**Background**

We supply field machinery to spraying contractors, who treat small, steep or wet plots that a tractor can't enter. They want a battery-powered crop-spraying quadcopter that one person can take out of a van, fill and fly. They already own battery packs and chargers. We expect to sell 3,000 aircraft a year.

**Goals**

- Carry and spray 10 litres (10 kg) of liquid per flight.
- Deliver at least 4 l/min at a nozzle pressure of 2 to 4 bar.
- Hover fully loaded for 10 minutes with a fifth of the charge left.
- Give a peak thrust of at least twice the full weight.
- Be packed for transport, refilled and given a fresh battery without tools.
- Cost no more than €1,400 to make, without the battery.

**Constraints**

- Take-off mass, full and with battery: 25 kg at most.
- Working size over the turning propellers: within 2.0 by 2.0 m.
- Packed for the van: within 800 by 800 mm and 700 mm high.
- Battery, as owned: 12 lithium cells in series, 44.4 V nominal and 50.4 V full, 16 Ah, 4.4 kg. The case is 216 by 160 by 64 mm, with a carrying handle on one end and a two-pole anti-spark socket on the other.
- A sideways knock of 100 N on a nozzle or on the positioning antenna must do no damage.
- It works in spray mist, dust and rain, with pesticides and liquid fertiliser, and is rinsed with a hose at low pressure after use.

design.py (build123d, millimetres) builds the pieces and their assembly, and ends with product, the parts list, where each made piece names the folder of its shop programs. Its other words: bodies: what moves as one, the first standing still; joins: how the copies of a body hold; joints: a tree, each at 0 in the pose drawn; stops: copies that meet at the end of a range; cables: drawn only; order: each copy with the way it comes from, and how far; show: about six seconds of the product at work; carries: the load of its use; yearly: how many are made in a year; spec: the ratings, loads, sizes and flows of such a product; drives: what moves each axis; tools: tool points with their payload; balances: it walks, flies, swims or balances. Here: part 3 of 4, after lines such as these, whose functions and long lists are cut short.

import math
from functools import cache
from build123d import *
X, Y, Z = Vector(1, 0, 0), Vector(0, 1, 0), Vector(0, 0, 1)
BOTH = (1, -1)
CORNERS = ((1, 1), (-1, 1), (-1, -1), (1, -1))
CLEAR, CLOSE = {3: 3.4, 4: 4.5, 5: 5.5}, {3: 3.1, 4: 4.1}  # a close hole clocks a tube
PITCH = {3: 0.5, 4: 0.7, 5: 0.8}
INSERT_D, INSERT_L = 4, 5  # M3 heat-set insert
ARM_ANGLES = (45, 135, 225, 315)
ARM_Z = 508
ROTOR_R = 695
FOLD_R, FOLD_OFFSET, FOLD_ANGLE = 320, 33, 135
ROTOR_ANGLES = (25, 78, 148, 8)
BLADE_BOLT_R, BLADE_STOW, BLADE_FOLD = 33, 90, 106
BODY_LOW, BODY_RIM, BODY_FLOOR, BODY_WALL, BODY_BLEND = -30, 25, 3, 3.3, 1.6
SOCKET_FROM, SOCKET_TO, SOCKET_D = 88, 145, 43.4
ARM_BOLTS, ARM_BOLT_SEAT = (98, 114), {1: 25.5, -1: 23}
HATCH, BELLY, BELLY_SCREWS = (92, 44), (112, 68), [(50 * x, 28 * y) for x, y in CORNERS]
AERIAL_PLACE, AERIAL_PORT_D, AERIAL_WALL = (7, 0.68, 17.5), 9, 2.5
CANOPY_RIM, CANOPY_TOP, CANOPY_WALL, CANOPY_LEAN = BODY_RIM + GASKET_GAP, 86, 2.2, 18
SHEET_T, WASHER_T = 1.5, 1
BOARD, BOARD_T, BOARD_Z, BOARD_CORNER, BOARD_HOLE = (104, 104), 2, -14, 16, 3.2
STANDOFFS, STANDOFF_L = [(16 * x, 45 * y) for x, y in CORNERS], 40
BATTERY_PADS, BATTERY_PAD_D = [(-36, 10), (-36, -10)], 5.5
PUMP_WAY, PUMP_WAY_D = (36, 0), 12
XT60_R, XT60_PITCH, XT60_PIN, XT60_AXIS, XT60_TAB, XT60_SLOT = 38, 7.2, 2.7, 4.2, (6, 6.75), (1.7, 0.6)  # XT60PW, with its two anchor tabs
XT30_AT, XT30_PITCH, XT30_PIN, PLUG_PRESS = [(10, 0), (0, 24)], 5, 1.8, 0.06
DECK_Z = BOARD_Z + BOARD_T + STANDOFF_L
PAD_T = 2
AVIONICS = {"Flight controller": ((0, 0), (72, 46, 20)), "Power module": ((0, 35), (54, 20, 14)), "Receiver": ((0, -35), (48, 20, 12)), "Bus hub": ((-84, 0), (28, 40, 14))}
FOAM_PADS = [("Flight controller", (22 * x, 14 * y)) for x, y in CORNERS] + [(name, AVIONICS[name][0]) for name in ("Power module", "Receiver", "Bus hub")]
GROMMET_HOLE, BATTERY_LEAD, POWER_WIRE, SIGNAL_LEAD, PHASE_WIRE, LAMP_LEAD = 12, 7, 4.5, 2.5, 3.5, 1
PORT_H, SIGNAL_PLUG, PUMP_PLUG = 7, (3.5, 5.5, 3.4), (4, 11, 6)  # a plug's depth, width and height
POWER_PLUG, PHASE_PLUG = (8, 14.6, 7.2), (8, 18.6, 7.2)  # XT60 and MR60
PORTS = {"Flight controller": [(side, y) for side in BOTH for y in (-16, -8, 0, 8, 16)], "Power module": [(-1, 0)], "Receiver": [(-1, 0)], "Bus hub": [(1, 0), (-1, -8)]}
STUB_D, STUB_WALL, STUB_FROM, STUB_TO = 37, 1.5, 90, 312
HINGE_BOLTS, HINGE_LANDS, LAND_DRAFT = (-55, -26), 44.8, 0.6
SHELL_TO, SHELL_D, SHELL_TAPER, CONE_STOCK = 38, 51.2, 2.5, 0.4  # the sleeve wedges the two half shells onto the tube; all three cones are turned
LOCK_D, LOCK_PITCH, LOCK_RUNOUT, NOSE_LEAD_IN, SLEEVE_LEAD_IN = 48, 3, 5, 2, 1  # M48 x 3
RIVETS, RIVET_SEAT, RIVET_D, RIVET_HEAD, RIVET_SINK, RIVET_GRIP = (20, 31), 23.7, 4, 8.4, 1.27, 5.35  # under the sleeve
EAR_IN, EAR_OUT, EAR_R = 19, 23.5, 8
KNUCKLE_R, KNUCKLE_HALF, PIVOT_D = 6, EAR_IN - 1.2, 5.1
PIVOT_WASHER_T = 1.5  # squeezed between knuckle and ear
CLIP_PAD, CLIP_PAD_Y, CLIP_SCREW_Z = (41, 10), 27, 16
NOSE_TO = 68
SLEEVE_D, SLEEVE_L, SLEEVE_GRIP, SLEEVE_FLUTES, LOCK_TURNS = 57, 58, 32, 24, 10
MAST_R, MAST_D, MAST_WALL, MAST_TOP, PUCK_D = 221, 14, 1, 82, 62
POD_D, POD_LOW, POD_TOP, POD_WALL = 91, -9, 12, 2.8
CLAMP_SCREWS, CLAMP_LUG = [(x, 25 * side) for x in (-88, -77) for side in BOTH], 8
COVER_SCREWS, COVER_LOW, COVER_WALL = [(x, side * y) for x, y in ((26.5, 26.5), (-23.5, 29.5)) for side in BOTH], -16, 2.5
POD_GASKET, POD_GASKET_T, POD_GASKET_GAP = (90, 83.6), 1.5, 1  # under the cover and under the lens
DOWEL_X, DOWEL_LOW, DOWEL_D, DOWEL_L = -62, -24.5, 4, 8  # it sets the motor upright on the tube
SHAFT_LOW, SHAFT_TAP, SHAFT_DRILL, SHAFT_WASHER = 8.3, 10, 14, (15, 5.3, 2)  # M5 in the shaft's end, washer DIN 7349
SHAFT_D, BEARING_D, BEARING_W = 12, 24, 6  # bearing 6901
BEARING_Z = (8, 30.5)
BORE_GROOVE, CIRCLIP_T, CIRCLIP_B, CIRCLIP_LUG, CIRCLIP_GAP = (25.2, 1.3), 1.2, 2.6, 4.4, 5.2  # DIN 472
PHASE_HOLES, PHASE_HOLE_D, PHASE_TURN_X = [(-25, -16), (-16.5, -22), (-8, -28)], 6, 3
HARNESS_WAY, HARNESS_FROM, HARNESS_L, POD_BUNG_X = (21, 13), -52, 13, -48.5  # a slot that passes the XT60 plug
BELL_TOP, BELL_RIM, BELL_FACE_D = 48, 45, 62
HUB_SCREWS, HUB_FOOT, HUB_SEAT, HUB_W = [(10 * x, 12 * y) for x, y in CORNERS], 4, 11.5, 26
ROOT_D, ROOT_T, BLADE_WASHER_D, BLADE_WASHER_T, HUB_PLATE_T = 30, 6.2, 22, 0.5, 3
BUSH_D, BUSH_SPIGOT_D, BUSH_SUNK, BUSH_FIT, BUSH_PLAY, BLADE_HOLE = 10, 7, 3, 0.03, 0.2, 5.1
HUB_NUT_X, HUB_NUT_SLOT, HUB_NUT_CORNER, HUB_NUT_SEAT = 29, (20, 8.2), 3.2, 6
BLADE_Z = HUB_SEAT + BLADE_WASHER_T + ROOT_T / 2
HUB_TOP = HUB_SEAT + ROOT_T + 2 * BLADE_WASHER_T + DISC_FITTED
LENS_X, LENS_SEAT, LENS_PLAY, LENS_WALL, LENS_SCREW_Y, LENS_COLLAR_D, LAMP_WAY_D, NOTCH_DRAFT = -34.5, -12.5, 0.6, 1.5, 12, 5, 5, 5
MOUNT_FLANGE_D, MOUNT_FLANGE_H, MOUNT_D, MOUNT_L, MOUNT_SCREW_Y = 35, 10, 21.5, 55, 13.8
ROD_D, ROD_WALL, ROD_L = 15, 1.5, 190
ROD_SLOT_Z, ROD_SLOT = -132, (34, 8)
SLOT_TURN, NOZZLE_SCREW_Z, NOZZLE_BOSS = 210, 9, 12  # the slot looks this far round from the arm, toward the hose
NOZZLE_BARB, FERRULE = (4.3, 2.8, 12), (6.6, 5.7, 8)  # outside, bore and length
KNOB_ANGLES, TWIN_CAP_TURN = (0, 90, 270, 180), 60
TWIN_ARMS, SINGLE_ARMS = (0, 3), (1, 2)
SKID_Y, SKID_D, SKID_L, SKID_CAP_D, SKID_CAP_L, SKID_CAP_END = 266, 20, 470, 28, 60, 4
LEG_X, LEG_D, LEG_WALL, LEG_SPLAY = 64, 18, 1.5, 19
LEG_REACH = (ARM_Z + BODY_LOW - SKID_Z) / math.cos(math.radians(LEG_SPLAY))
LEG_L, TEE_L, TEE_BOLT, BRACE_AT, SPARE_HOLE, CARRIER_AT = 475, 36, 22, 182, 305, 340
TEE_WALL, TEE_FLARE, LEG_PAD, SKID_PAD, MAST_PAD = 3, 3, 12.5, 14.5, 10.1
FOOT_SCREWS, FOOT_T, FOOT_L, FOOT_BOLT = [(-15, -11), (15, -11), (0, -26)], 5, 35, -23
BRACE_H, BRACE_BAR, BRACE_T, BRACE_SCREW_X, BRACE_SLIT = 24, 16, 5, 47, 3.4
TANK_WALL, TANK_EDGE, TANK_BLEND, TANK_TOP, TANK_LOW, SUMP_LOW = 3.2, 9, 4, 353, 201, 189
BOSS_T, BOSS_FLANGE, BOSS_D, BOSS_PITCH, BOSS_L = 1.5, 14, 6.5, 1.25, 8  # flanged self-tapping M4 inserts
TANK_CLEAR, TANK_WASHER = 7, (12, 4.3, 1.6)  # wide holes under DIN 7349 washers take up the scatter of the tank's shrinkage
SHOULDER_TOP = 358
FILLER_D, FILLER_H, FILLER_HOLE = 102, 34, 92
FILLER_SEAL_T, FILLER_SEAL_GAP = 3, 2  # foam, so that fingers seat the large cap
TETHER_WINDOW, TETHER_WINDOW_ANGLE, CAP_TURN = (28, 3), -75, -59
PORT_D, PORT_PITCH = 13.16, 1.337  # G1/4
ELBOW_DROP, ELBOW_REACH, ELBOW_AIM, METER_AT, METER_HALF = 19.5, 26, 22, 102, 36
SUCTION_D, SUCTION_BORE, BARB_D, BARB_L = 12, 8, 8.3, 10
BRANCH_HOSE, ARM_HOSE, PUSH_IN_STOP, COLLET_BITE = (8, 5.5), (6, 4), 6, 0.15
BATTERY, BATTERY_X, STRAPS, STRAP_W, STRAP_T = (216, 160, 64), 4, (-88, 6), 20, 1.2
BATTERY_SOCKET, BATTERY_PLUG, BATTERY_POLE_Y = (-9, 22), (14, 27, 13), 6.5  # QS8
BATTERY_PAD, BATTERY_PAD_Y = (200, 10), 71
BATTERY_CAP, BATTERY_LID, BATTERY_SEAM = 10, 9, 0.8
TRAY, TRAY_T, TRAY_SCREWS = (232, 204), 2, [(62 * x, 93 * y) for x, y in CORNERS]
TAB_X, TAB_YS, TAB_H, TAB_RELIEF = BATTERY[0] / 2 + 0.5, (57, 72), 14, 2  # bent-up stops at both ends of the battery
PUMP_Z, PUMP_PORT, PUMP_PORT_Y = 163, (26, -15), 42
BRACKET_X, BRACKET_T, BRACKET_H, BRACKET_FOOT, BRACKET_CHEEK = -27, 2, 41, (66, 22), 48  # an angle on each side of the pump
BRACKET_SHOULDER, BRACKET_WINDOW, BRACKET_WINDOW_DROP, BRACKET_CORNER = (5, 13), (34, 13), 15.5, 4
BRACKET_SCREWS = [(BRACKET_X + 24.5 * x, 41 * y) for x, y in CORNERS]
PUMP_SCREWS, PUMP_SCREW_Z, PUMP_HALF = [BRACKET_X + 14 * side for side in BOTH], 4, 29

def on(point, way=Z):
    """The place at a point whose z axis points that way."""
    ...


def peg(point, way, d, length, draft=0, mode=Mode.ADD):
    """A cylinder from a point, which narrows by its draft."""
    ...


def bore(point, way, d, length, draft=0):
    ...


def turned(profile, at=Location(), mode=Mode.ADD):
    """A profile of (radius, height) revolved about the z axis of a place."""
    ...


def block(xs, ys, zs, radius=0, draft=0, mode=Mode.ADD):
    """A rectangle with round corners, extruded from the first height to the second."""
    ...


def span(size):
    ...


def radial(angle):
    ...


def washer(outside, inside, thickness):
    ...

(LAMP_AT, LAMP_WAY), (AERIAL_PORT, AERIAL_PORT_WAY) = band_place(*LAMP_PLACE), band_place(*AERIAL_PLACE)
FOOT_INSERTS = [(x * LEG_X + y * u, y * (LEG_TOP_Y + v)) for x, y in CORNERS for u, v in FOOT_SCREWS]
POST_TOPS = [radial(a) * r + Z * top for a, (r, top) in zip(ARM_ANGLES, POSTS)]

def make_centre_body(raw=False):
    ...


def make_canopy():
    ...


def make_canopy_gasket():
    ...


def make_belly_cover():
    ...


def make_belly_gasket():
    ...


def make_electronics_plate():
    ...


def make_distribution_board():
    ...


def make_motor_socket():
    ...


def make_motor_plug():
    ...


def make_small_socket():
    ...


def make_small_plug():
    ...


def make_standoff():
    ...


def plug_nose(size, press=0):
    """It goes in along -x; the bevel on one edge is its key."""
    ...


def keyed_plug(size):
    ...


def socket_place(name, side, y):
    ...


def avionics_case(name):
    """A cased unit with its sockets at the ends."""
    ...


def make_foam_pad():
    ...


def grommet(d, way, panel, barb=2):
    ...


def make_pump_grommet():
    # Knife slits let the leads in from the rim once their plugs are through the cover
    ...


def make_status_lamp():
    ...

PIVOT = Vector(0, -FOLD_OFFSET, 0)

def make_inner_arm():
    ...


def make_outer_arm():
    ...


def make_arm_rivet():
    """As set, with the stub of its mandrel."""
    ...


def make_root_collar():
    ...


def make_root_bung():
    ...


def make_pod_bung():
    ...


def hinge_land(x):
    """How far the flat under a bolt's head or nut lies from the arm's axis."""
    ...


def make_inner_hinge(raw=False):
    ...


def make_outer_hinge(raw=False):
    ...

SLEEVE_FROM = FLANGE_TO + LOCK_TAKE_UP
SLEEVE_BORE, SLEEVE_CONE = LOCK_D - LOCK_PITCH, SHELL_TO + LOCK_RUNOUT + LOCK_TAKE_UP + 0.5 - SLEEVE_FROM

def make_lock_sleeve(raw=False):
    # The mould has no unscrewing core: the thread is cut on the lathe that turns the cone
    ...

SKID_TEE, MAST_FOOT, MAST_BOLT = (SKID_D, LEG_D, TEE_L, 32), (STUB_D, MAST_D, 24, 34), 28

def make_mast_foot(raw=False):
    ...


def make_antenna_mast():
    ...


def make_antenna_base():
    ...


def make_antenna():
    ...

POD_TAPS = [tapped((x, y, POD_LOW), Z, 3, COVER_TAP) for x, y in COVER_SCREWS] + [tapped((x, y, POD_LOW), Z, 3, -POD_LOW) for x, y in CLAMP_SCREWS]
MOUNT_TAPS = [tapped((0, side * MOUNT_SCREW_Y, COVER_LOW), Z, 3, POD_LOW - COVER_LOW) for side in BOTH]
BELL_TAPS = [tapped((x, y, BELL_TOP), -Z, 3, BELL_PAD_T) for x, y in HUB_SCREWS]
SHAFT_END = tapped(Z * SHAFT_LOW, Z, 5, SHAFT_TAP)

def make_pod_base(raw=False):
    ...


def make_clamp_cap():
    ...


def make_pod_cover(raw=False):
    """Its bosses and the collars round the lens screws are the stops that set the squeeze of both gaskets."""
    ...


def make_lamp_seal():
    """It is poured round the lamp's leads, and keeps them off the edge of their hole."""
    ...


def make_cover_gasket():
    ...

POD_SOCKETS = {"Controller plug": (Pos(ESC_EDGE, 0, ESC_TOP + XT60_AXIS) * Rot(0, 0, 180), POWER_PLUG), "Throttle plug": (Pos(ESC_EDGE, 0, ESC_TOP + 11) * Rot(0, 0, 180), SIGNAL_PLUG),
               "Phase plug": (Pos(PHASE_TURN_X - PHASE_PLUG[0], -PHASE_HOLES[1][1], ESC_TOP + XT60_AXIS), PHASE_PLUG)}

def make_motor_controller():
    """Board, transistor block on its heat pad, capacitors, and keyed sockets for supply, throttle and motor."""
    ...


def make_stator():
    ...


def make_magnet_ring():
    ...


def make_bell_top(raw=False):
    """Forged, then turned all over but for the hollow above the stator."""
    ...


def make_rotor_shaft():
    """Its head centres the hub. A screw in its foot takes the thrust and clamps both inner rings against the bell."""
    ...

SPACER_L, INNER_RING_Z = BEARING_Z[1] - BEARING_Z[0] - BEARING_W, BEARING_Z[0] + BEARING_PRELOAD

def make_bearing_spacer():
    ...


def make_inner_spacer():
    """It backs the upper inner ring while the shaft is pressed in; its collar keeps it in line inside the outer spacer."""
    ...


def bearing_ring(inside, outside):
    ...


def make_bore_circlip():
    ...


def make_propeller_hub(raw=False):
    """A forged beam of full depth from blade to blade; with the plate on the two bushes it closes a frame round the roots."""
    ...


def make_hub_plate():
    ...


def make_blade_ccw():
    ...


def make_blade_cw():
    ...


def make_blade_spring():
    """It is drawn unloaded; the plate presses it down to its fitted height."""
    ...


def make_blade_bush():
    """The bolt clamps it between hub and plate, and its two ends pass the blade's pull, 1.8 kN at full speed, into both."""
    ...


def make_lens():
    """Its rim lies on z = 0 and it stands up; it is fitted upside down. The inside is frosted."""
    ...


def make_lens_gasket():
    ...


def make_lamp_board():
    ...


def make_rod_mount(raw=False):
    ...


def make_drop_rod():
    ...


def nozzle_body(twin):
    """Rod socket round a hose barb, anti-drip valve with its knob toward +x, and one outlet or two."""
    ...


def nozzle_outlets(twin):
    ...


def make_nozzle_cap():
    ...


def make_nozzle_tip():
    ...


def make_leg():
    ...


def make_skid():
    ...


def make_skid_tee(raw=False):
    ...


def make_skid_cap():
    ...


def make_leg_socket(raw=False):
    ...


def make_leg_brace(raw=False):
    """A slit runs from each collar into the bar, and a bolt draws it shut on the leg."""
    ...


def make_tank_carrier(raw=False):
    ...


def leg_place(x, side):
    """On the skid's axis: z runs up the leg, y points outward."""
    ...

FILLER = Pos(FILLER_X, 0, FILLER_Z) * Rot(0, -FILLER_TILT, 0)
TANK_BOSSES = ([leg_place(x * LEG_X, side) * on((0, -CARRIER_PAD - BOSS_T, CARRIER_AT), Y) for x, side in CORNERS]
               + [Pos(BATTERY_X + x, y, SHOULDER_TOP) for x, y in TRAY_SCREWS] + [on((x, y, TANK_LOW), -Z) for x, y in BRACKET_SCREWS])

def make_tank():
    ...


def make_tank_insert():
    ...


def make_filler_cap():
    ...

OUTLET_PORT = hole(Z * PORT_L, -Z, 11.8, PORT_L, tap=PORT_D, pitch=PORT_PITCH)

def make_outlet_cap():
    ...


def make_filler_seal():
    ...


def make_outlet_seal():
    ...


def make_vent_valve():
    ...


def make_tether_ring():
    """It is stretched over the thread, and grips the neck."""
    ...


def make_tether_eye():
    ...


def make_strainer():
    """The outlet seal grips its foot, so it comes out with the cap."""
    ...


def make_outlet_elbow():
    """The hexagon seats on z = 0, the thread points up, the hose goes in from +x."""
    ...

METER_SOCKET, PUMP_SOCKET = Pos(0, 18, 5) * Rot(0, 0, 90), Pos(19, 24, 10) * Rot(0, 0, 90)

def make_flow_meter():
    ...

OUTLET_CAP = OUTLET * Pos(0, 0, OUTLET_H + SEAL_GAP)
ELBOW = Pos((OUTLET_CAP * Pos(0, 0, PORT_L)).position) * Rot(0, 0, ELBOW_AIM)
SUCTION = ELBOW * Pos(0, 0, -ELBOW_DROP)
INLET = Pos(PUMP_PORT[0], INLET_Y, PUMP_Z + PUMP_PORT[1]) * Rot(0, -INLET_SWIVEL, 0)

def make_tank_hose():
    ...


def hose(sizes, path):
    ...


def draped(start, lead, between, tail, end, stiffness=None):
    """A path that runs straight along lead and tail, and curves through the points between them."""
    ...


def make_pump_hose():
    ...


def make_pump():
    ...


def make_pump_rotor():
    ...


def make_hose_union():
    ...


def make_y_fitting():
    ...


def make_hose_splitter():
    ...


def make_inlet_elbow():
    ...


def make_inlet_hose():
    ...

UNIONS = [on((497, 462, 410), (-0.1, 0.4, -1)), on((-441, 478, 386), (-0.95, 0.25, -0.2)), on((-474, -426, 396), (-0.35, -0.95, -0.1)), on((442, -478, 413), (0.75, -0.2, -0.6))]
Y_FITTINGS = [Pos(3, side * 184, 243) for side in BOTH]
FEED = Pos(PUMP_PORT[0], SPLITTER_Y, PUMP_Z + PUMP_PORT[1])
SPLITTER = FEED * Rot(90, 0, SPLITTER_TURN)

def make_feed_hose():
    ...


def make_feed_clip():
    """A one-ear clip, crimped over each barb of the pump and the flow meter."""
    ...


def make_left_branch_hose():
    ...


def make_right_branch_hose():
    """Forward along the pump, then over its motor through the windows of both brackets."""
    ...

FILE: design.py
def nozzle_hose(k):
    """From a union, in through the drop rod's slot and down onto the nozzle's barb."""
    out, way = radial(ARM_ANGLES[k]), UNIONS[k].z_axis.direction
    top = out * ROTOR_R + Z * (ARM_Z + COVER_LOW)
    slot = top + Z * ROD_SLOT_Z + radial(ARM_ANGLES[k] + SLOT_TURN) * ROD_D / 2
    return hose(ARM_HOSE, draped(UNIONS[k].position + way * PUSH_IN_STOP, way * 13, [slot], -Z * 30, top - Z * ROD_L))


BRACKET_DROP = TANK_LOW - BOSS_T - PUMP_Z - PUMP_SCREW_Z


def bracket_foot():
    """Seen from above, from the bend outward."""
    with BuildSketch() as foot:
        with Locations((0, 2 * BRACKET_T)):
            Rectangle(BRACKET_FOOT[0], BRACKET_FOOT[1] - 2 * BRACKET_T, align=(Align.CENTER, Align.MIN))
        fillet(foot.vertices().group_by(Axis.Y)[-1], BRACKET_CORNER)
        with Locations(*[(x - BRACKET_X, y - PUMP_HALF) for x, y in BRACKET_SCREWS[:2]]):
            Circle(TANK_CLEAR / 2, mode=Mode.SUBTRACT)
    return foot.sketch


def bracket_cheek():
    """Seen from the side, from the bend down."""
    half = [(BRACKET_CHEEK / 2, -BRACKET_H), (BRACKET_CHEEK / 2, -BRACKET_SHOULDER[1]), (BRACKET_FOOT[0] / 2, -BRACKET_SHOULDER[0]), (BRACKET_FOOT[0] / 2, -2 * BRACKET_T)]
    with BuildSketch() as cheek:
        Polygon(*half, *[(-x, z) for x, z in half[::-1]], align=None)
        fillet(cheek.vertices().sort_by(Axis.Y)[:4], BRACKET_CORNER)
        with Locations((0, -BRACKET_WINDOW_DROP)):
            RectangleRounded(*BRACKET_WINDOW, BRACKET_CORNER, mode=Mode.SUBTRACT)
        with Locations(*[(x - BRACKET_X, -BRACKET_DROP) for x in PUMP_SCREWS]):
            Circle(CLEAR[4] / 2, mode=Mode.SUBTRACT)
    return cheek.sketch


@cache
def make_pump_bracket():
    """Its foot lies under z = 0, and its cheek bears on the pump at y = 0."""
    foot, cheek = bracket_foot(), bracket_cheek()
    with BuildPart() as bracket:
        with BuildSketch(Plane.YZ), Locations((2 * BRACKET_T, -2 * BRACKET_T)):
            Circle(2 * BRACKET_T)
            Circle(BRACKET_T, mode=Mode.SUBTRACT)
            Rectangle(2 * BRACKET_T, 2 * BRACKET_T, align=(Align.MAX, Align.MIN), mode=Mode.INTERSECT)
        extrude(amount=BRACKET_FOOT[0] / 2, both=True)
        extrude(foot, BRACKET_T, dir=-Z)
        extrude(Plane.XZ * cheek, BRACKET_T, dir=Y)
    return bracket.part


def battery_plate_flat(tab_end):
    """The four tabs lie flat and end at that distance from the middle."""
    with BuildSketch() as flat:
        RectangleRounded(*TRAY, 14)
        for x, y in CORNERS:
            with Locations(Pos(x * (TAB_X - TRAY_T - TAB_RELIEF), y * sum(TAB_YS) / 2) * Rot(0, 0, 90 - 90 * x)):
                Rectangle(20, TAB_YS[1] - TAB_YS[0] + 2 * TAB_RELIEF, align=(Align.MIN, Align.CENTER), mode=Mode.SUBTRACT)
                Rectangle(tab_end - TAB_X + TRAY_T + TAB_RELIEF, TAB_YS[1] - TAB_YS[0], align=(Align.MIN, Align.CENTER))
        with Locations(*TRAY_SCREWS):
            Circle(TANK_CLEAR / 2, mode=Mode.SUBTRACT)
        for side in BOTH:
            with Locations(*[(x - BATTERY_X, side * (BATTERY[1] + STRAP_T) / 2) for x in STRAPS]):
                SlotOverall(STRAP_W + 6, 4, mode=Mode.SUBTRACT)
            with Locations(*[(18 * k, side * 36) for k in range(-4, 5)]):
                SlotOverall(64, 7, rotation=side * 60, mode=Mode.SUBTRACT)
    return flat.sketch


def make_battery_plate():
    root = TAB_X - TRAY_T
    flat = battery_plate_flat(root)
    with BuildPart() as tabs:
        with BuildSketch(Plane.XZ.offset(TAB_YS[0])):
            with Locations((0, TAB_H + TRAY_T)):
                RectangleRounded(2 * (TAB_X + TRAY_T), 2 * (TAB_H + TRAY_T), 2 * TRAY_T)
                RectangleRounded(2 * TAB_X, 2 * TAB_H, TRAY_T, mode=Mode.SUBTRACT)
            with Locations((root, 0)):
                Rectangle(2 * TRAY_T, TAB_H + TRAY_T, align=Align.MIN, mode=Mode.INTERSECT)
        extrude(amount=TAB_YS[1] - TAB_YS[0])
        mirror(about=Plane.XZ)
        mirror(about=Plane.YZ)
    with BuildPart() as tray:
        extrude(flat, TRAY_T)
        add(tabs.part)
    return tray.part


BATTERY_PORT = Pos(BATTERY_SOCKET[0] - BATTERY[0] / 2, 0, BATTERY_SOCKET[1]) * Rot(0, -90, 0)


def make_battery():
    length, width, height = BATTERY
    with BuildPart() as seams:  # of the two end caps and the lid
        with GridLocations(length - 2 * BATTERY_CAP, 0, 2, 1):
            Box(BATTERY_SEAM, width + 2, 3 * height)
        with Locations(Z * (height - BATTERY_LID)):
            Box(length - 2 * BATTERY_CAP, width + 2, BATTERY_SEAM)
        with BuildSketch(Plane.YZ), Locations((0, height / 2)):
            RectangleRounded(width - 2 * BATTERY_SEAM, height - 2 * BATTERY_SEAM, 4 - BATTERY_SEAM)
        extrude(amount=length, both=True, mode=Mode.SUBTRACT)
    with BuildPart() as battery:
        block(span(length), span(width), (0, height))
        fillet(battery.edges(), 4)
        add(seams.part, mode=Mode.SUBTRACT)
        with BuildSketch(Plane.YZ.offset(-length / 2), mode=Mode.PRIVATE) as lattice:  # crossed ribs in the end cap
            with Locations((0, height / 2 + 4)):
                RectangleRounded(width - 16, height - 24, 3)
                with GridLocations(height - 24, 0, 3, 1):
                    for side in BOTH:
                        Rectangle(height + 10, 3, rotation=45 * side, mode=Mode.SUBTRACT)
        extrude(lattice.sketch, 1.5, mode=Mode.SUBTRACT)
        with BuildSketch(Plane.XY.offset(5)):  # carrying handle
            with Locations((length / 2, 0)):
                RectangleRounded(96, 110, 22)
                RectangleRounded(84, 98, 16, mode=Mode.SUBTRACT)
        extrude(amount=22)
        peg((length / 2, -62, 28), X, 10, 5, 15)  # button of the charge gauge
        block((-length / 2 - 18, -length / 2 + 4), span(38), (6, BATTERY_SOCKET[1]), 2)
        add(BATTERY_PORT * plug_nose(BATTERY_PLUG), mode=Mode.SUBTRACT)
    return battery.part


def make_battery_pad():
    with BuildPart() as pad:
        block(span(BATTERY_PAD[0]), span(BATTERY_PAD[1]), (0, PAD_T))
    return pad.part


@cache
def make_battery_strap():
    width, height = BATTERY[1], BATTERY[2] + PAD_T + TRAY_T
    with BuildPart() as strap:
        with BuildSketch(Plane.YZ):
            with Locations((0, height / 2)):
                RectangleRounded(width + 2 * STRAP_T, height + 2 * STRAP_T, 2 + STRAP_T)
                RectangleRounded(width, height, 2, mode=Mode.SUBTRACT)
        extrude(amount=STRAP_W / 2, both=True)
        block(span(STRAP_W + 4), (-66, -52), (height + 0.2, height + 4), 2)  # buckle
    return strap.part


# Fasteners

HEADS = {"ISO4762": {3: (5.5, 3, 2.5), 4: (7, 4, 3)}, "ISO7380": {3: (5.7, 1.65, 2), 4: (7.6, 2.2, 2.5), 5: (9.5, 2.75, 3)}, "TAPPING": {2.2: (4.2, 1.8, 1.5), 2.9: (5.5, 2.4, 2)}}  # across, high, key
NUTS = {"ISO10511": {3: (5.5, 2.4, 4), 4: (7, 3.2, 5), 5: (8, 4.7, 6.2)}, "DIN985": {5: (8, 3.5, 5)}}  # across flats, hexagon's height, height


@cache
def fastener(name):
    standard, size = name.split()
    d, *length = map(float, size.lstrip("M").split("x"))
    with BuildPart() as part:
        if standard == "INSERT":
            turned([(d / 2, 0), (INSERT_D / 2, 0), (INSERT_D / 2, -INSERT_L), (d / 2, -INSERT_L)])
        elif standard == "ISO2338":
            peg((0, 0, 0), Z, d, length[0])
            chamfer(part.edges().filter_by(GeomType.CIRCLE), 0.1 * d)
        elif standard in NUTS:
            flats, low, high = NUTS[standard][d]
            with BuildSketch():
                RegularPolygon(flats / 2, 6, major_radius=False)
            extrude(amount=low)
            peg(Z * low, Z, flats - 0.4, high - low, 14)
            bore((0, 0, 0), Z, d, high)
        else:
            wide, high, key = HEADS[standard][d]
            crown = [(wide / 2, 0.9 * high), (0.45 * wide, high)] if standard == "ISO4762" else [(wide / 2, 0.2 * high), (0.4 * wide, 0.65 * high), (0.24 * wide, high)]
            tip = [(0.3, -length[0]), (d / 2, 0.8 * d - length[0])] if standard == "TAPPING" else [(0.38 * d, -length[0]), (d / 2, 0.12 * d - length[0])]
            turned([(0, -length[0]), *tip, (d / 2, 0), (wide / 2, 0), *crown, (0, high)])
            with BuildSketch(Plane.XY.offset(high)):
                RegularPolygon(key / 2, 6, major_radius=False)
            extrude(amount=-0.55 * high, mode=Mode.SUBTRACT)
    return part.part


# Where the copies stand

FLIP = Rot(180, 0, 0)
BODY = Pos(0, 0, ARM_Z)
ARMS = [BODY * Rot(0, 0, a) for a in ARM_ANGLES]
FOLDS = [arm * Pos(FOLD_R, 0, 0) for arm in ARMS]
PODS = [arm * Pos(ROTOR_R, 0, 0) for arm in ARMS]
ROTORS = [Pos(pod.position) * Rot(0, 0, a) for pod, a in zip(PODS, ROTOR_ANGLES)]
HUBS = [rotor * Pos(0, 0, BELL_TOP) for rotor in ROTORS]
BLADES = [hub * Rot(0, 0, a) * Pos(BLADE_BOLT_R, 0, BLADE_Z) for hub in HUBS for a in (0, 180)]
LENSES = [pod * Pos(LENS_X, 0, LENS_SEAT - POD_GASKET_GAP) * FLIP for pod in PODS]
NOZZLES = [Pos(pod.position + Z * (COVER_LOW - ROD_L)) * Rot(0, 0, a) for pod, a in zip(PODS, KNOB_ANGLES)]
OUTLETS = [(k, nozzle * outlet) for k, nozzle in enumerate(NOZZLES) for outlet in nozzle_outlets(k in TWIN_ARMS)]
LEGS = [leg_place(x * LEG_X, side) for x, side in CORNERS]
FEET = [leg * Pos(0, 0, LEG_REACH) for leg in LEGS]
SIDES = [leg_place(0, side) for side in BOTH]
MAST = ARMS[2] * Pos(MAST_R, 0, 0)
PUMP = Pos(0, 0, PUMP_Z)
BOARD_TOP = BODY * Pos(0, 0, BOARD_Z + BOARD_T)
DECK_TOP = BODY * Pos(0, 0, DECK_Z + SHEET_T)

SOCKETS = {(name, *port): DECK_TOP * Pos(*AVIONICS[name][0], PAD_T) * socket_place(name, *port) for name in PORTS for port in PORTS[name]}
METER = SUCTION * Pos(METER_AT, 0, 0)
BELLY_FACE = BODY * Pos(0, 0, BODY_LOW - SHEET_T)
TRAY_TOP = Pos(BATTERY_X, 0, SHOULDER_TOP + BOSS_T + TRAY_T)
PACK = TRAY_TOP * Pos(0, 0, PAD_T)
FILLER_CAP = FILLER * Pos(0, 0, FILLER_H + FILLER_SEAL_GAP) * Rot(0, 0, CAP_TURN)
BRANCH_HOSES = ["Right branch hose", "Left branch hose"]
NOZZLE_HOSES = [f"{corner} nozzle hose" for corner in ("Rear right", "Front right", "Front left", "Rear left")]


def each(frames, *spots):
    return [frame * spot for frame in frames for spot in spots]


def cross_bolts(side):
    """Where the heads (1) or the nuts (-1) of the through bolts bear."""
    return {
        "Arm": each(ARMS, *[on((r, 0, side * ARM_BOLT_SEAT[side]), Z * side) for r in ARM_BOLTS]),
        "Hinge": each(FOLDS, *[on((x, side * hinge_land(x), 0), Y * side) for x in HINGE_BOLTS]),
        "Pivot": each(FOLDS, on(PIVOT + Z * side * EAR_OUT, Z * side)),
        "Mast": [MAST * on((0, side * MAST_PAD, MAST_BOLT), Y * side)],
        "Leg": each(FEET, on((0, side * LEG_PAD, FOOT_BOLT), Y * side)),
        "Tee": each(LEGS, on((0, side * LEG_PAD, TEE_BOLT), Y * side)),
        "Skid": each(LEGS, on(Y * side * SKID_PAD, Y * side)),
        "Brace": each(SIDES, *[on((x * BRACE_SCREW_X, side * BRACE_T, BRACE_AT), Y * side) for x in BOTH]),
    }


WASHER_SEATS = {
    ("Tank washer", "Tank bolt"): each(LEGS, on((0, LEG_PAD, CARRIER_AT), Y)),
    ("Plate washer", "Plate screw"): [TRAY_TOP * Pos(spot) for spot in TRAY_SCREWS],
    ("Bracket washer", "Bracket screw"): [on((*spot, TANK_LOW - BOSS_T - BRACKET_T), -Z) for spot in BRACKET_SCREWS],
}

AT = {
    "Centre body": [BODY], "Canopy": [BODY], "Canopy gasket": [BODY], "Belly cover": [BELLY_FACE], "Belly gasket": [BODY * Pos(0, 0, BODY_LOW)],
    "Belly grommet": [BELLY_FACE * on(spot, -Z) for spot in BATTERY_PADS], "Pump grommet": [BELLY_FACE * Pos(*PUMP_WAY, SHEET_T)],
    "Antenna grommet": [BODY * on(AERIAL_PORT, AERIAL_PORT_WAY)], "Status lamp": [BODY * on(LAMP_AT, LAMP_WAY)],
    "Distribution board": [BODY * Pos(0, 0, BOARD_Z)], "Standoff": [BOARD_TOP * Pos(spot) for spot in STANDOFFS],
    **dict.fromkeys(("Motor socket", "Motor plug"), each(ARMS, Pos(XT60_R, 0, BOARD_Z + BOARD_T))),
    **dict.fromkeys(("Small socket", "Small plug"), [BOARD_TOP * Pos(spot) for spot in XT30_AT]),
    "Electronics plate": [BODY * Pos(0, 0, DECK_Z)], "Foam pad": [DECK_TOP * Pos(spot) for _, spot in FOAM_PADS],
    **{name: [DECK_TOP * Pos(*spot, PAD_T)] for name, (spot, _) in AVIONICS.items()},
    "Mast foot": [MAST], "Antenna mast": [MAST], **dict.fromkeys(("Antenna base", "Antenna"), [MAST * Pos(0, 0, MAST_TOP)]),
    "Inner arm": ARMS, "Root collar": each(ARMS, on(X * SOCKET_TO, X)), **dict.fromkeys(("Inner hinge", "Outer hinge", "Outer arm"), FOLDS),
    "Lock sleeve": each(FOLDS, on(X * SLEEVE_FROM, X)), "Root bung": each(ARMS, Pos(STUB_FROM, 0)), "Pod bung": each(PODS, Pos(POD_BUNG_X, 0)),
    "Arm rivet": each(FOLDS, *[on((x, -RIVET_SEAT, 0), -Y) for x in RIVETS]), "Pivot washer": each(FOLDS, *[on(PIVOT + Z * side * KNUCKLE_HALF, Z * side) for side in BOTH]),
    "Pod dowel": each(PODS, Pos(DOWEL_X, 0, DOWEL_LOW)), "Phase grommet": each(PODS, *[Pos(*spot, POD_TOP) for spot in PHASE_HOLES]),
    "Cover gasket": each(PODS, Pos(0, 0, POD_LOW - POD_GASKET_GAP)), "Lens gasket": each(LENSES, Pos(0, 0, -POD_GASKET_GAP)),
    **{name: each(PODS, place) for name, (place, _) in POD_SOCKETS.items()},
    **dict.fromkeys(("Pod base", "Clamp cap", "Pod cover", "Motor controller", "Stator"), PODS),
    "Bearing outer ring": each(PODS, *[Pos(0, 0, z) for z in BEARING_Z]), "Bearing inner ring": each(PODS, Pos(0, 0, INNER_RING_Z), Pos(0, 0, BEARING_Z[1])),
    "Bearing spacer": each(PODS, Pos(0, 0, BEARING_Z[0] + BEARING_W)), "Inner spacer": each(PODS, Pos(0, 0, INNER_RING_Z + BEARING_W)),
    "Bore circlip": each(PODS, Pos(0, 0, BEARING_Z[0] - CIRCLIP_T)),
    "Shaft washer": each(PODS, on(Z * INNER_RING_Z, -Z)), "Shaft screw": each(PODS, on(Z * (INNER_RING_Z - SHAFT_WASHER[2]), -Z)),
    **dict.fromkeys(("Magnet ring", "Bell top", "Rotor shaft"), ROTORS),
    "Propeller hub": HUBS, "Hub plate": each(HUBS, Pos(0, 0, HUB_TOP)),
    "Blade CW": BLADES[0:2] + BLADES[4:6], "Blade CCW": BLADES[2:4] + BLADES[6:8],
    "Blade washer": each(BLADES, Pos(0, 0, HUB_SEAT - BLADE_Z), Pos(0, 0, ROOT_T / 2)), "Blade spring": each(BLADES, Pos(0, 0, ROOT_T / 2 + BLADE_WASHER_T)),
    "Blade bush": each(BLADES, Pos(0, 0, HUB_SEAT - BUSH_SUNK - BLADE_Z)), "Blade nut": each(BLADES, Pos(0, 0, HUB_NUT_SEAT - BLADE_Z) * FLIP),
    "Green lens": [LENSES[k] for k in TWIN_ARMS], "Red lens": [LENSES[k] for k in SINGLE_ARMS], "Lamp board": LENSES, "Lamp seal": LENSES,
    "Rod mount": each(PODS, Pos(0, 0, COVER_LOW)), "Drop rod": each(PODS, Pos(0, 0, COVER_LOW) * Rot(0, 0, SLOT_TURN + 180)),
    "Twin nozzle body": [NOZZLES[k] for k in TWIN_ARMS], "Nozzle body": [NOZZLES[k] for k in SINGLE_ARMS],
    "Nozzle cap": [place for _, place in OUTLETS], "Hose ferrule": each(NOZZLES, Pos(0, 0, 2)),
    "Nozzle tip": [place * Rot(0, 0, -TWIN_CAP_TURN if k in TWIN_ARMS else 90) for k, place in OUTLETS],  # a twin's fans lie square to its tilt, so that all of each points downward
    "Hose union": UNIONS, "Y fitting": Y_FITTINGS, "Hose splitter": [SPLITTER], "Feed hose": [FEED],
    "Feed clip": [PUMP * Pos(PUMP_PORT[0], side * (BARB_L / 2 - PUMP_PORT_Y), PUMP_PORT[1]) for side in BOTH] + [METER * Pos(side * (BARB_L / 2 - METER_HALF), 0) * Rot(0, 0, 90) for side in BOTH],
    "Inlet elbow": [INLET], "Inlet hose": [INLET], **dict.fromkeys(BRANCH_HOSES + NOZZLE_HOSES, [Location()]),
    "Leg socket": FEET, "Leg": LEGS, "Skid tee": LEGS, "Skid": SIDES,
    "Skid cap": each(SIDES, *[on(X * side * (SKID_L / 2 + SKID_CAP_END - SKID_CAP_L), X * side) for side in BOTH]),
    "Leg brace": each(SIDES, Pos(0, 0, BRACE_AT)), "Tank carrier": each(SIDES, Pos(0, 0, CARRIER_AT)),
    "Tank": [Location()], "Tank insert": TANK_BOSSES, "Tether ring": [FILLER],
    **dict.fromkeys(("Filler cap", "Filler seal", "Tether eye", "Vent valve"), [FILLER_CAP]),
    **dict.fromkeys(("Outlet cap", "Outlet seal", "Strainer"), [OUTLET_CAP]),
    "Outlet elbow": [ELBOW], "Tank hose": [SUCTION], "Flow meter": [METER], "Pump hose": [Location()],
    "Signal plug": list(SOCKETS.values()), "Meter plug": [METER * METER_SOCKET], "Pump plug": [PUMP * PUMP_SOCKET],
    "Pump": [PUMP], "Pump rotor": [PUMP], "Pump bracket": [Pos(BRACKET_X, side * PUMP_HALF, TANK_LOW - BOSS_T) * Rot(0, 0, 90 - 90 * side) for side in BOTH],
    "Battery plate": [TRAY_TOP * Pos(0, 0, -TRAY_T)], "Battery pad": [TRAY_TOP * Pos(0, side * BATTERY_PAD_Y) for side in BOTH],
    "Battery": [PACK], "Battery plug": [PACK * BATTERY_PORT],
    "Battery strap": [Pos(x, 0, SHOULDER_TOP + BOSS_T) for x in STRAPS],
    **{f"{name} bolt": places for name, places in cross_bolts(1).items()}, **{f"{name} nut": places for name, places in cross_bolts(-1).items()},
    **{name: [BODY * Pos(post + Z * z) for post in POST_TOPS] for name, z in (("Canopy insert", 0), ("Sealing washer", CANOPY_WALL), ("Canopy screw", CANOPY_WALL + WASHER_T))},
    "Board insert": [BODY * Pos(*spot, BOARD_Z) for spot in STANDOFFS], "Deck screw": [DECK_TOP * Pos(spot) for spot in STANDOFFS],
    "Socket insert": [BODY * on((*spot, BODY_LOW), -Z) for spot in FOOT_INSERTS], "Socket screw": [BODY * on((*spot, BODY_LOW - FOOT_T), -Z) for spot in FOOT_INSERTS],
    "Belly screw": [BELLY_FACE * on(spot, -Z) for spot in BELLY_SCREWS],
    "Pad screw": each(FOLDS, *[on((0, CLIP_PAD_Y, side * CLIP_SCREW_Z), Y) for side in BOTH]),
    "Clamp screw": each(PODS, *[Pos(*spot, CLAMP_LUG) for spot in CLAMP_SCREWS]), "Cover screw": each(PODS, *[on((*spot, COVER_LOW), -Z) for spot in COVER_SCREWS]),
    "Lens screw": each(PODS, *[Pos(LENS_X, side * LENS_SCREW_Y, LENS_SEAT + COVER_WALL) for side in BOTH]),
    "Mount screw": each(PODS, *[on((0, side * MOUNT_SCREW_Y, COVER_LOW - MOUNT_FLANGE_H), -Z) for side in BOTH]),
    "Nozzle screw": each(NOZZLES, on((-NOZZLE_BOSS, 0, NOZZLE_SCREW_Z), -X)),
    "Hub screw": each(HUBS, *[Pos(*spot, HUB_FOOT) for spot in HUB_SCREWS]), "Blade bolt": each(BLADES, Pos(0, 0, HUB_TOP + HUB_PLATE_T - BLADE_Z)),
    **{name: each(seats, Pos(0, 0, z)) for names, seats in WASHER_SEATS.items() for name, z in zip(names, (0, TANK_WASHER[2]))},
    "Pump screw": [PUMP * on((x, side * (PUMP_HALF + BRACKET_T), PUMP_SCREW_Z), Y * side) for x in PUMP_SCREWS for side in BOTH],
}

FASTENERS = {  # a machine screw without a locknut is set with medium threadlocker
    "Arm bolt": "ISO4762 M4x55", "Arm nut": "ISO10511 M4", "Hinge bolt": "ISO4762 M3x50", "Pivot bolt": "ISO7380 M5x55", "Pivot nut": "ISO10511 M5",
    "Mast bolt": "ISO7380 M3x25", "Leg bolt": "ISO7380 M3x30", "Tee bolt": "ISO7380 M3x30", "Skid bolt": "ISO7380 M3x35", "Brace bolt": "ISO7380 M3x16",
    **dict.fromkeys(("Hinge nut", "Mast nut", "Leg nut", "Tee nut", "Skid nut", "Brace nut"), "ISO10511 M3"),
    **dict.fromkeys(("Canopy insert", "Board insert", "Socket insert"), "INSERT M3x5"),
    "Canopy screw": "ISO4762 M3x8", "Deck screw": "ISO7380 M3x8", "Socket screw": "ISO4762 M3x10", "Belly screw": "TAPPING 2.9x9.5", "Pad screw": "TAPPING 2.9x9.5",
    "Clamp screw": "ISO4762 M3x16", "Cover screw": "ISO7380 M3x14", "Lens screw": "TAPPING 2.2x9.5", "Mount screw": "ISO4762 M3x16", "Nozzle screw": "ISO4762 M3x8",
    "Pod dowel": "ISO2338 4x8", "Shaft screw": "ISO7380 M5x10", "Hub screw": "ISO4762 M3x10", "Blade bolt": "ISO7380 M5x22",
    "Tank bolt": "ISO7380 M4x35", "Plate screw": "ISO7380 M4x10", "Bracket screw": "ISO7380 M4x10", "Pump screw": "ISO7380 M4x10",
}


def placed(name, piece=None):
    piece = fastener(FASTENERS[name]) if piece is None else piece
    return [place * piece for place in AT[name]]


if __name__ == "__main__":
    assembly = Compound(children=[
        *placed("Centre body", make_centre_body()),  # Centre body
        *placed("Canopy", make_canopy()),  # Canopy
        *placed("Canopy gasket", make_canopy_gasket()),  # Canopy gasket
        *placed("Belly cover", make_belly_cover()),  # Belly cover
        *placed("Belly gasket", make_belly_gasket()),  # Belly gasket
        *placed("Sealing washer", washer(6.4, 3.1, WASHER_T)),  # Sealing washer
        *placed("Belly grommet", grommet(GROMMET_HOLE, BATTERY_LEAD, SHEET_T)),  # Belly grommet
        *placed("Pump grommet", make_pump_grommet()),  # Pump grommet
        *placed("Antenna grommet", grommet(AERIAL_PORT_D, 3, AERIAL_WALL, barb=0.7)),  # Antenna grommet
        *placed("Status lamp", make_status_lamp()),  # Status lamp
        *placed("Distribution board", make_distribution_board()),  # Distribution board
        *placed("Standoff", make_standoff()),  # Standoff
        *placed("Motor socket", make_motor_socket()),  # Motor socket
        *placed("Motor plug", make_motor_plug()),  # Motor plug
        *placed("Small socket", make_small_socket()),  # Small socket
        *placed("Small plug", make_small_plug()),  # Small plug
        *placed("Electronics plate", make_electronics_plate()),  # Electronics plate
        *placed("Foam pad", make_foam_pad()),  # Foam pad
        *placed("Flight controller", avionics_case("Flight controller")),  # Flight controller
        *placed("Power module", avionics_case("Power module")),  # Power module
        *placed("Receiver", avionics_case("Receiver")),  # Receiver
        *placed("Bus hub", avionics_case("Bus hub")),  # Bus hub
        *placed("Signal plug", keyed_plug(SIGNAL_PLUG)),  # Signal plug
        *placed("Mast foot", make_mast_foot()),  # Mast foot
        *placed("Antenna mast", make_antenna_mast()),  # Antenna mast
        *placed("Antenna base", make_antenna_base()),  # Antenna base
        *placed("Antenna", make_antenna()),  # Antenna
        *placed("Inner arm", make_inner_arm()),  # Inner arm
        *placed("Root collar", make_root_collar()),  # Root collar
        *placed("Root bung", make_root_bung()),  # Root bung
        *placed("Inner hinge", make_inner_hinge()),  # Inner hinge
        *placed("Outer hinge", make_outer_hinge()),  # Outer hinge
        *placed("Outer arm", make_outer_arm()),  # Outer arm
        *placed("Arm rivet", make_arm_rivet()),  # Arm rivet
        *placed("Pivot washer", washer(2 * KNUCKLE_R, PIVOT_D, PIVOT_WASHER_T)),  # Pivot washer
        *placed("Lock sleeve", make_lock_sleeve()),  # Lock sleeve
        *placed("Pod base", make_pod_base()),  # Pod base
        *placed("Pod bung", make_pod_bung()),  # Pod bung
        *placed("Phase grommet", grommet(PHASE_HOLE_D, PHASE_WIRE, POD_WALL)),  # Phase grommet
        *placed("Clamp cap", make_clamp_cap()),  # Clamp cap
        *placed("Pod cover", make_pod_cover()),  # Pod cover
        *placed("Cover gasket", make_cover_gasket()),  # Cover gasket
        *placed("Motor controller", make_motor_controller()),  # Motor controller
        *placed("Controller plug", keyed_plug(POWER_PLUG)),  # Controller plug
        *placed("Throttle plug", keyed_plug(SIGNAL_PLUG)),  # Throttle plug
        *placed("Phase plug", keyed_plug(PHASE_PLUG)),  # Phase plug
        *placed("Stator", make_stator()),  # Stator
        *placed("Bearing outer ring", bearing_ring(16.4, BEARING_D)),  # Bearing outer ring
        *placed("Bearing inner ring", bearing_ring(SHAFT_D, 15.8)),  # Bearing inner ring
        *placed("Bearing spacer", make_bearing_spacer()),  # Bearing spacer
        *placed("Inner spacer", make_inner_spacer()),  # Inner spacer
        *placed("Bore circlip", make_bore_circlip()),  # Bore circlip
        *placed("Shaft washer", washer(*SHAFT_WASHER)),  # Shaft washer
        *placed("Magnet ring", make_magnet_ring()),  # Magnet ring
        *placed("Bell top", make_bell_top()),  # Bell top
        *placed("Rotor shaft", make_rotor_shaft()),  # Rotor shaft
        *placed("Propeller hub", make_propeller_hub()),  # Propeller hub
        *placed("Hub plate", make_hub_plate()),  # Hub plate
        *placed("Blade CW", make_blade_cw()),  # Blade CW
        *placed("Blade CCW", make_blade_ccw()),  # Blade CCW
        *placed("Blade washer", washer(BLADE_WASHER_D, BUSH_D + BUSH_PLAY, BLADE_WASHER_T)),  # Blade washer
        *placed("Blade spring", make_blade_spring()),  # Blade spring
        *placed("Blade bush", make_blade_bush()),  # Blade bush
        *placed("Green lens", make_lens()),  # Green lens
        *placed("Red lens", make_lens()),  # Red lens
        *placed("Lens gasket", make_lens_gasket()),  # Lens gasket
        *placed("Lamp board", make_lamp_board()),  # Lamp board
        *placed("Lamp seal", make_lamp_seal()),  # Lamp seal
        *placed("Rod mount", make_rod_mount()),  # Rod mount
        *placed("Drop rod", make_drop_rod()),  # Drop rod
        *placed("Twin nozzle body", nozzle_body(True)),  # Twin nozzle body
        *placed("Nozzle body", nozzle_body(False)),  # Nozzle body
        *placed("Nozzle cap", make_nozzle_cap()),  # Nozzle cap
        *placed("Nozzle tip", make_nozzle_tip()),  # Nozzle tip
        *placed("Hose ferrule", washer(*FERRULE)),  # Hose ferrule
        *placed("Hose union", make_hose_union()),  # Hose union
        *placed("Y fitting", make_y_fitting()),  # Y fitting
        *placed("Hose splitter", make_hose_splitter()),  # Hose splitter
        *placed("Feed hose", make_feed_hose()),  # Feed hose
        *placed("Feed clip", make_feed_clip()),  # Feed clip
        *placed("Right branch hose", make_right_branch_hose()),  # Right branch hose
        *placed("Left branch hose", make_left_branch_hose()),  # Left branch hose
        *placed("Rear right nozzle hose", nozzle_hose(0)),  # Rear right nozzle hose
        *placed("Front right nozzle hose", nozzle_hose(1)),  # Front right nozzle hose
        *placed("Front left nozzle hose", nozzle_hose(2)),  # Front left nozzle hose
        *placed("Rear left nozzle hose", nozzle_hose(3)),  # Rear left nozzle hose
        *placed("Leg socket", make_leg_socket()),  # Leg socket
        *placed("Leg", make_leg()),  # Leg
        *placed("Skid tee", make_skid_tee()),  # Skid tee
        *placed("Skid", make_skid()),  # Skid
        *placed("Skid cap", make_skid_cap()),  # Skid cap
        *placed("Leg brace", make_leg_brace()),  # Leg brace
        *placed("Tank carrier", make_tank_carrier()),  # Tank carrier
        *placed("Tank", make_tank()),  # Tank
        *placed("Tank insert", make_tank_insert()),  # Tank insert
        *placed("Tether ring", make_tether_ring()),  # Tether ring
        *placed("Filler cap", make_filler_cap()),  # Filler cap
        *placed("Filler seal", make_filler_seal()),  # Filler seal
        *placed("Tether eye", make_tether_eye()),  # Tether eye
        *placed("Vent valve", make_vent_valve()),  # Vent valve
        *placed("Outlet cap", make_outlet_cap()),  # Outlet cap
        *placed("Outlet seal", make_outlet_seal()),  # Outlet seal
        *placed("Strainer", make_strainer()),  # Strainer
        *placed("Outlet elbow", make_outlet_elbow()),  # Outlet elbow
        *placed("Tank hose", make_tank_hose()),  # Tank hose
        *placed("Flow meter", make_flow_meter()),  # Flow meter
        *placed("Pump hose", make_pump_hose()),  # Pump hose
        *placed("Inlet elbow", make_inlet_elbow()),  # Inlet elbow
        *placed("Inlet hose", make_inlet_hose()),  # Inlet hose
        *placed("Pump", make_pump()),  # Pump
        *placed("Pump rotor", make_pump_rotor()),  # Pump rotor
        *placed("Meter plug", keyed_plug(SIGNAL_PLUG)),  # Meter plug
        *placed("Pump plug", keyed_plug(PUMP_PLUG)),  # Pump plug
        *placed("Pump bracket", make_pump_bracket()),  # Pump bracket
        *placed("Battery plate", make_battery_plate()),  # Battery plate
        *placed("Battery pad", make_battery_pad()),  # Battery pad
        *placed("Battery", make_battery()),  # Battery
        *placed("Battery plug", keyed_plug(BATTERY_PLUG)),  # Battery plug
        *placed("Battery strap", make_battery_strap()),  # Battery strap
        *placed("Arm bolt"),  # Arm bolt
        *placed("Hinge bolt"),  # Hinge bolt
        *placed("Pivot bolt"),  # Pivot bolt
        *placed("Mast bolt"),  # Mast bolt
        *placed("Leg bolt"),  # Leg bolt
        *placed("Tee bolt"),  # Tee bolt
        *placed("Skid bolt"),  # Skid bolt
        *placed("Brace bolt"),  # Brace bolt
        *placed("Arm nut"),  # Arm nut
        *placed("Hinge nut"),  # Hinge nut
        *placed("Pivot nut"),  # Pivot nut
        *placed("Mast nut"),  # Mast nut
        *placed("Leg nut"),  # Leg nut
        *placed("Tee nut"),  # Tee nut
        *placed("Skid nut"),  # Skid nut
        *placed("Brace nut"),  # Brace nut
        *placed("Canopy insert"),  # Canopy insert
        *placed("Canopy screw"),  # Canopy screw
        *placed("Board insert"),  # Board insert
        *placed("Deck screw"),  # Deck screw
        *placed("Socket insert"),  # Socket insert
        *placed("Socket screw"),  # Socket screw
        *placed("Belly screw"),  # Belly screw
        *placed("Pad screw"),  # Pad screw
        *placed("Clamp screw"),  # Clamp screw
        *placed("Cover screw"),  # Cover screw
        *placed("Lens screw"),  # Lens screw
        *placed("Mount screw"),  # Mount screw
        *placed("Nozzle screw"),  # Nozzle screw
        *placed("Pod dowel"),  # Pod dowel
        *placed("Shaft screw"),  # Shaft screw
        *placed("Hub screw"),  # Hub screw
        *placed("Blade bolt"),  # Blade bolt
        *placed("Blade nut", fastener("DIN985 M5")),  # Blade nut
        *placed("Tank washer", washer(*TANK_WASHER)),  # Tank washer
        *placed("Tank bolt"),  # Tank bolt
        *placed("Plate washer", washer(*TANK_WASHER)),  # Plate washer
        *placed("Plate screw"),  # Plate screw
        *placed("Bracket washer", washer(*TANK_WASHER)),  # Bracket washer
        *placed("Bracket screw"),  # Bracket screw
        *placed("Pump screw"),  # Pump screw
    ])


# The product


def made(material, finish, *names):
    return {name: {"folder": name.lower().replace(" ", "_"), "material": material, "finish": finish} for name in names}


def bought(what, material, finish, grams, **more):
    return {"bought": what, "material": material, "finish": finish, "grams": grams, **more}


def thread(male, d, start, end, pitch=None):
    return {"male": male, "d": d, "pitch": pitch or PITCH[d], "from": Vector(start), "to": Vector(end)}


def threads_of(holes):
    return [thread(False, h["tap"], h["at"], h["at"] + h["along"] * h["depth"], h.get("pitch")) for h in holes]


NYLON, ANODISED, PAINT, BLACK = "#2c2d31 plastic", "#34353b anodised aluminium", "#2e2f34 paint", "black plastic"
MOTOR = "frameless outrunner motor 8118, 100 rpm/V, 60 V 2600 W, 36 teeth, 42 magnets"
PUMP_UNIT = "diaphragm pump with brushless motor and driver, 60 V 60 W, 100 V surge, 5 l/min, 3.5 bar"
NOZZLE_SET = "anti-drip spray nozzle set, flat fan 110-02"
NOZZLE_THREAD = [thread(False, 3, (-NOZZLE_BOSS, 0, NOZZLE_SCREW_Z), (-ROD_D / 2, 0, NOZZLE_SCREW_Z))]
PIECES = {
    **made("PA6-GF30", NYLON, "Centre body", "Inner hinge", "Outer hinge", "Lock sleeve", "Mast foot", "Rod mount", "Leg socket", "Skid tee", "Leg brace", "Tank carrier"),
    **made("PA6-GF30", "#202124 plastic", "Blade CW", "Blade CCW"),
    **made("aluminium 6061-T6", ANODISED, "Inner arm", "Antenna mast", "Drop rod", "Leg", "Skid", "Bell top", "Propeller hub"),
    **made("aluminium 6061-T6", "aluminium", "Bearing spacer", "Inner spacer"),
    **made("aluminium 5052-H32", ANODISED, "Electronics plate", "Battery plate", "Pump bracket", "Hub plate"),
    **made("aluminium 5052-H32", "#6b6b66 anodised aluminium", "Belly cover"),
    **made("aluminium A380", PAINT, "Pod base", "Clamp cap", "Pod cover"),
    **made("stainless steel 420", "stainless steel", "Rotor shaft"),
    **made("stainless steel 303", "stainless steel", "Blade bush"),
    **made("ASA", "#d2303f plastic", "Canopy"),
    **made("foam", "black rubber", "Canopy gasket", "Belly gasket", "Cover gasket", "Lens gasket", "Filler seal"),  # closed-cell EPDM, the gaskets self-adhesive
    **made("rubber EPDM", "black rubber", "Root collar", "Root bung", "Pod bung", "Skid cap", "Tether ring", "Outlet seal"),
    **made("HDPE", "#f1efee plastic", "Tank"),
    **made("FR4", "green plastic", "Distribution board", "Lamp board"),
    "Red lens": {"folder": "lens", "material": "PC", "finish": "#f0625a plastic"},
    "Green lens": {"folder": "lens", "material": "PC", "finish": "#6fdca6 plastic"},
    "Outer arm": bought("carbon fibre tube 40 x 37 x 320, cut and jig-drilled", "carbon fibre", "#3a3b41 plastic", 90),
    "Arm rivet": bought("blind rivet 4 x 10, countersunk, stainless, grip 5 to 6.5", "stainless steel 304", "stainless steel", 1.5, set=True),
    "Pivot washer": bought("polyurethane friction washer 5.1 x 12 x 1.5, 90 Shore A", "TPU", "black rubber", 0.2),
    "Stator": bought(MOTOR, "electrical steel", "copper", 340),
    "Magnet ring": bought(MOTOR, "steel", PAINT, 120),
    **dict.fromkeys(("Bearing outer ring", "Bearing inner ring"), {"bought": "BEARING 6901"}),
    "Bore circlip": bought("bore circlip DIN 472 24 x 1.2, groove 25.2 x 1.3", "spring steel", "blackened spring steel", 1.4, flexible=True),
    "Shaft washer": bought("thick washer DIN 7349, 5.3 x 15 x 2", "stainless steel 304", "stainless steel", 2.4),
    "Motor controller": bought("potted FOC speed controller, 60 V 80 A, 100 V transistors, PWM input, 12 V lamp output", "FR4", "#1d4d33 plastic", 60),
    "Controller plug": bought("XT60 cable plug, female, 60 A", "PA6", "yellow plastic", 4),
    "Throttle plug": bought("keyed signal plug, 3 ways, 1.25 mm pitch, 1 A", "PA6", "white plastic", 0.2),
    "Phase plug": bought("MR60 three-pole motor plug, 60 A", "PA6", "yellow plastic", 5),
    "Blade washer": bought("steel-backed PTFE thrust washer 10.2 x 22 x 0.5", "PTFE", BLACK, 0.8),
    "Blade spring": bought("disc spring DIN 2093 C, 20 x 10.2 x 0.5, 254 N", "stainless spring steel 301", "stainless steel", 0.9, flexible=True),
    "Blade nut": bought("low nylon-insert locknut DIN 985 M5", "stainless steel 304", "stainless steel", 1.4, threads=[thread(False, 5, Z * 0, Z * NUTS["DIN985"][5][2])]),
    "Flight controller": bought("flight controller with inertial sensors and barometer, 5 V 3 W", "aluminium", ANODISED, 87),
    "Power module": bought("power module, 60 V to 5 V 3 A, 100 V surge, fused, with voltage sense", "aluminium", ANODISED, 41),
    "Receiver": bought("2.4 GHz radio receiver, 5 V 1 W", "ABS", "dark grey plastic", 14),
    "Bus hub": bought("CAN bus hub, 5 V 0.5 W", "ABS", BLACK, 25),
    "Foam pad": bought("adhesive foam pad 24 x 18 x 2", "foam", "grey rubber", 0.3),
    "Antenna": bought("GNSS antenna with compass, 5 V 0.5 W", "ASA", "white plastic", 35),
    "Antenna base": bought("aluminium tube-end flange 48 mm, for a 12 mm bore", "aluminium", "#4a2a33 paint", 12),
    "Status lamp": bought("sealed LED panel lamp 8 mm, 5 V 0.2 W", "PC", "dark grey plastic", 3),
    "Standoff": bought("brass board pillar M3, 40 long, with a 6 mm stud", "brass", "brass", 8.5, threads=[thread(True, 3, Z * 0, Z * -6), thread(False, 3, Z * STANDOFF_L, Z * (STANDOFF_L - 8))]),
    "Motor socket": bought("XT60PW board socket, lying, female, 60 A", "PA6", "yellow plastic", 4),
    "Motor plug": bought("XT60 cable plug, male, 60 A", "PA6", "yellow plastic", 4),
    "Small socket": bought("XT30 board socket, upright, 15 A", "PA6", "yellow plastic", 1),
    "Small plug": bought("XT30 cable plug, 15 A", "PA6", "yellow plastic", 1),
    "Signal plug": bought("keyed signal plug, 4 ways, 1.25 mm pitch, 1 A", "PA6", "white plastic", 0.2),
    "Meter plug": bought("sealed keyed signal plug, 3 ways, 1 A", "PA6", BLACK, 0.3),
    "Pump plug": bought("sealed keyed plug, 4 ways, 5 A", "PA6", BLACK, 1.5),
    "Belly grommet": bought("rubber grommet for a 12 mm hole, 12 x 7, 1.5 mm panel", "rubber EPDM", "black rubber", 0.7),
    "Pump grommet": bought("slit four-way sealing grommet for a 12 mm hole, 1.5 mm panel", "rubber EPDM", "black rubber", 0.8),
    "Phase grommet": bought("rubber grommet for a 6 mm hole, 6 x 3.5, 3 mm panel", "silicone", "black rubber", 0.3),
    "Lamp seal": bought("neutral-cure silicone sealant", "silicone", "grey rubber", 0.1),
    "Sealing washer": bought("bonded sealing washer M3, 3.1 x 6.4 x 1", "stainless steel 304", "stainless steel", 0.2),
    "Antenna grommet": bought("slit push-in rubber grommet for a 9 mm hole, 9 x 3, 2.5 mm panel", "rubber EPDM", "black rubber", 0.6),
    "Battery": bought("lithium battery in a hard case, 12S 44.4 V 16 Ah 15C, with protection board, fuse and thermistor", "ABS", "#1c1c20 plastic", 4400),

    "Battery plug": bought("keyed two-pole anti-spark plug QS8, 120 A, 300 A peak", "PA6", BLACK, 25),
    "Battery pad": bought("adhesive rubber strip 200 x 10 x 2", "rubber EPDM", "black rubber", 4.5),
    "Battery strap": bought("hook-and-loop webbing strap 20 x 550 with buckle", "fabric", "black fabric", 12, flexible=True),
    "Tank insert": bought("flanged self-tapping insert for soft plastics, M4, 6.5 x 8 outside", "stainless steel 304", "stainless steel", 2.8,
                          threads=[thread(False, 4, Z * BOSS_T, Z * -BOSS_L), thread(True, BOSS_D, Z * 0, Z * -BOSS_L, -BOSS_PITCH)]),
    **dict.fromkeys(("Tank washer", "Plate washer", "Bracket washer"), bought("thick washer DIN 7349, 4.3 x 12 x 1.6", "stainless steel 304", "black stainless steel", 1.2)),
    "Filler cap": bought("sprayer tank lid 114 mm with a vent hole, for a 106 x 6 neck thread", "PP", NYLON, 46),
    "Outlet cap": bought("tank drain cap with a G1/4 port, for a 36 x 4.5 neck thread", "PP", NYLON, 12, threads=threads_of([OUTLET_PORT])),
    "Vent valve": bought("tank vent valve for a 6 mm hole", "rubber EPDM", "black rubber", 1),
    "Tether eye": bought("swivel eye of a cap lanyard, 12.4 x 19 x 1.8", "PP", BLACK, 0.3),
    "Strainer": bought("suction strainer 80 mesh", "stainless steel 316", "stainless steel", 6),
    "Outlet elbow": bought("long push-in elbow G1/4, 12 mm tube, 10 bar", "acetal (POM)", BLACK, 22, threads=[thread(True, PORT_D, Z * 0, Z * 7, PORT_PITCH)]),
    "Tank hose": bought("polyurethane hose 12 x 8 x 71", "TPU", "#e6e6e6 plastic", 5),
    "Pump hose": bought("polyurethane hose 12 x 8 x 77", "TPU", "#e6e6e6 plastic", 5.5),
    "Inlet hose": bought("polyurethane hose 12 x 8 x 26", "TPU", "#e6e6e6 plastic", 2),
    "Inlet elbow": bought("push-in union elbow, 12 mm tube, 10 bar", "acetal (POM)", BLACK, 12),
    "Feed hose": bought("polyurethane hose 12 x 8 x 28", "TPU", "#e6e6e6 plastic", 2),
    "Feed clip": bought("one-ear hose clip 13.3 x 6", "stainless steel 304", "stainless steel", 1.3),
    "Left branch hose": bought("polyurethane hose 8 x 5.5 x 190", "TPU", "#e6e6e6 plastic", 6, flexible=True),
    "Right branch hose": bought("polyurethane hose 8 x 5.5 x 450", "TPU", "#e6e6e6 plastic", 14, flexible=True),
    **{name: bought(f"polyurethane hose 6 x 4 x {length}", "TPU", "#e6e6e6 plastic", 2.5, flexible=True) for name, length in zip(NOZZLE_HOSES, (110, 110, 130, 125))},
    "Flow meter": bought("Hall impeller flow meter, 5 V 0.05 W, 0.3 to 6 l/min", "acetal (POM)", "white plastic", 35),
    "Pump": bought(PUMP_UNIT, "PA6-GF30", "#1c1c20 plastic", 300, threads=[thread(False, 4, (x, side * PUMP_HALF, PUMP_SCREW_Z), (x, side * (PUMP_HALF - 9), PUMP_SCREW_Z)) for x in PUMP_SCREWS for side in BOTH]),
    "Pump rotor": bought(PUMP_UNIT, "steel", "steel", 88),
    "Hose splitter": bought("push-in reducing Y fitting, 12 to 8 mm tube, 10 bar", "acetal (POM)", BLACK, 10),
    "Y fitting": bought("push-in Y fitting, 8 to 6 mm tube, 10 bar", "acetal (POM)", NYLON, 10),
    "Hose union": bought("push-in straight union, 6 mm tube, 10 bar", "acetal (POM)", "#2a2f45 plastic", 6),
    "Hose ferrule": bought("crimp ferrule for 6 mm hose, 8 long", "stainless steel 304", "stainless steel", 0.5),
    "Nozzle body": bought(NOZZLE_SET, "acetal (POM)", NYLON, 32, threads=NOZZLE_THREAD),
    "Twin nozzle body": bought(NOZZLE_SET, "acetal (POM)", NYLON, 46, threads=NOZZLE_THREAD),
    "Nozzle cap": bought(NOZZLE_SET, "acetal (POM)", "#2fa583 plastic", 9),
    "Nozzle tip": bought(NOZZLE_SET, "acetal (POM)", "#e8d33f plastic", 1.5),
    **{name: {"bought": size} if "INSERT" in size else {"bought": size, "material": "stainless steel 304", "finish": "stainless steel"} for name, size in FASTENERS.items()},
}
for name, planned in {
    "Outer hinge": [thread(True, LOCK_D, X * NOSE_TO, X * (SHELL_TO + LOCK_RUNOUT), LOCK_PITCH)], "Lock sleeve": [thread(False, LOCK_D, Z * SLEEVE_CONE, Z * SLEEVE_L, LOCK_PITCH)],
    "Pod base": threads_of(POD_TAPS), "Pod cover": threads_of(MOUNT_TAPS), "Bell top": threads_of(BELL_TAPS), "Rotor shaft": threads_of([SHAFT_END]),
}.items():
    PIECES[name]["threads"] = planned


def owned(name, arm=None):
    """The names and places of a piece's copies; with arm, those in that arm's quarter."""
    copies = [(f"{name}-{k + 1}", place) for k, place in enumerate(AT[name])]
    quarter = lambda place: int(math.degrees(math.atan2(place.position.Y, place.position.X)) % 360 // 90)
    return [copy for k, copy in enumerate(copies) if arm in (None, k if name == "Inner arm" else quarter(copy[1]))]


def named(names, arm=None):
    return [copy for name in names for copy, _ in owned(name, arm)]


def way_of(place, way=Z):
    return Vector([round(v, 6) for v in (place * Pos(way)).position - place.position])


def put(name, arm=None, way=Z, travel=60, **more):
    """Steps that bring a piece's copies in, each from that way in its own coordinates."""
    steps = {}
    for copy, place in owned(name, arm):
        steps.setdefault(tuple(way_of(place, way)), []).append(copy)
    return [{"put": copies, "from": come, "travel": travel, **more} for come, copies in steps.items()]


def together(copies, way, travel=60):
    return [{"put": copies, "from": way, "travel": travel}]


def group(name, *steps):
    return [{"group": name, "steps": sum(steps, [])}]
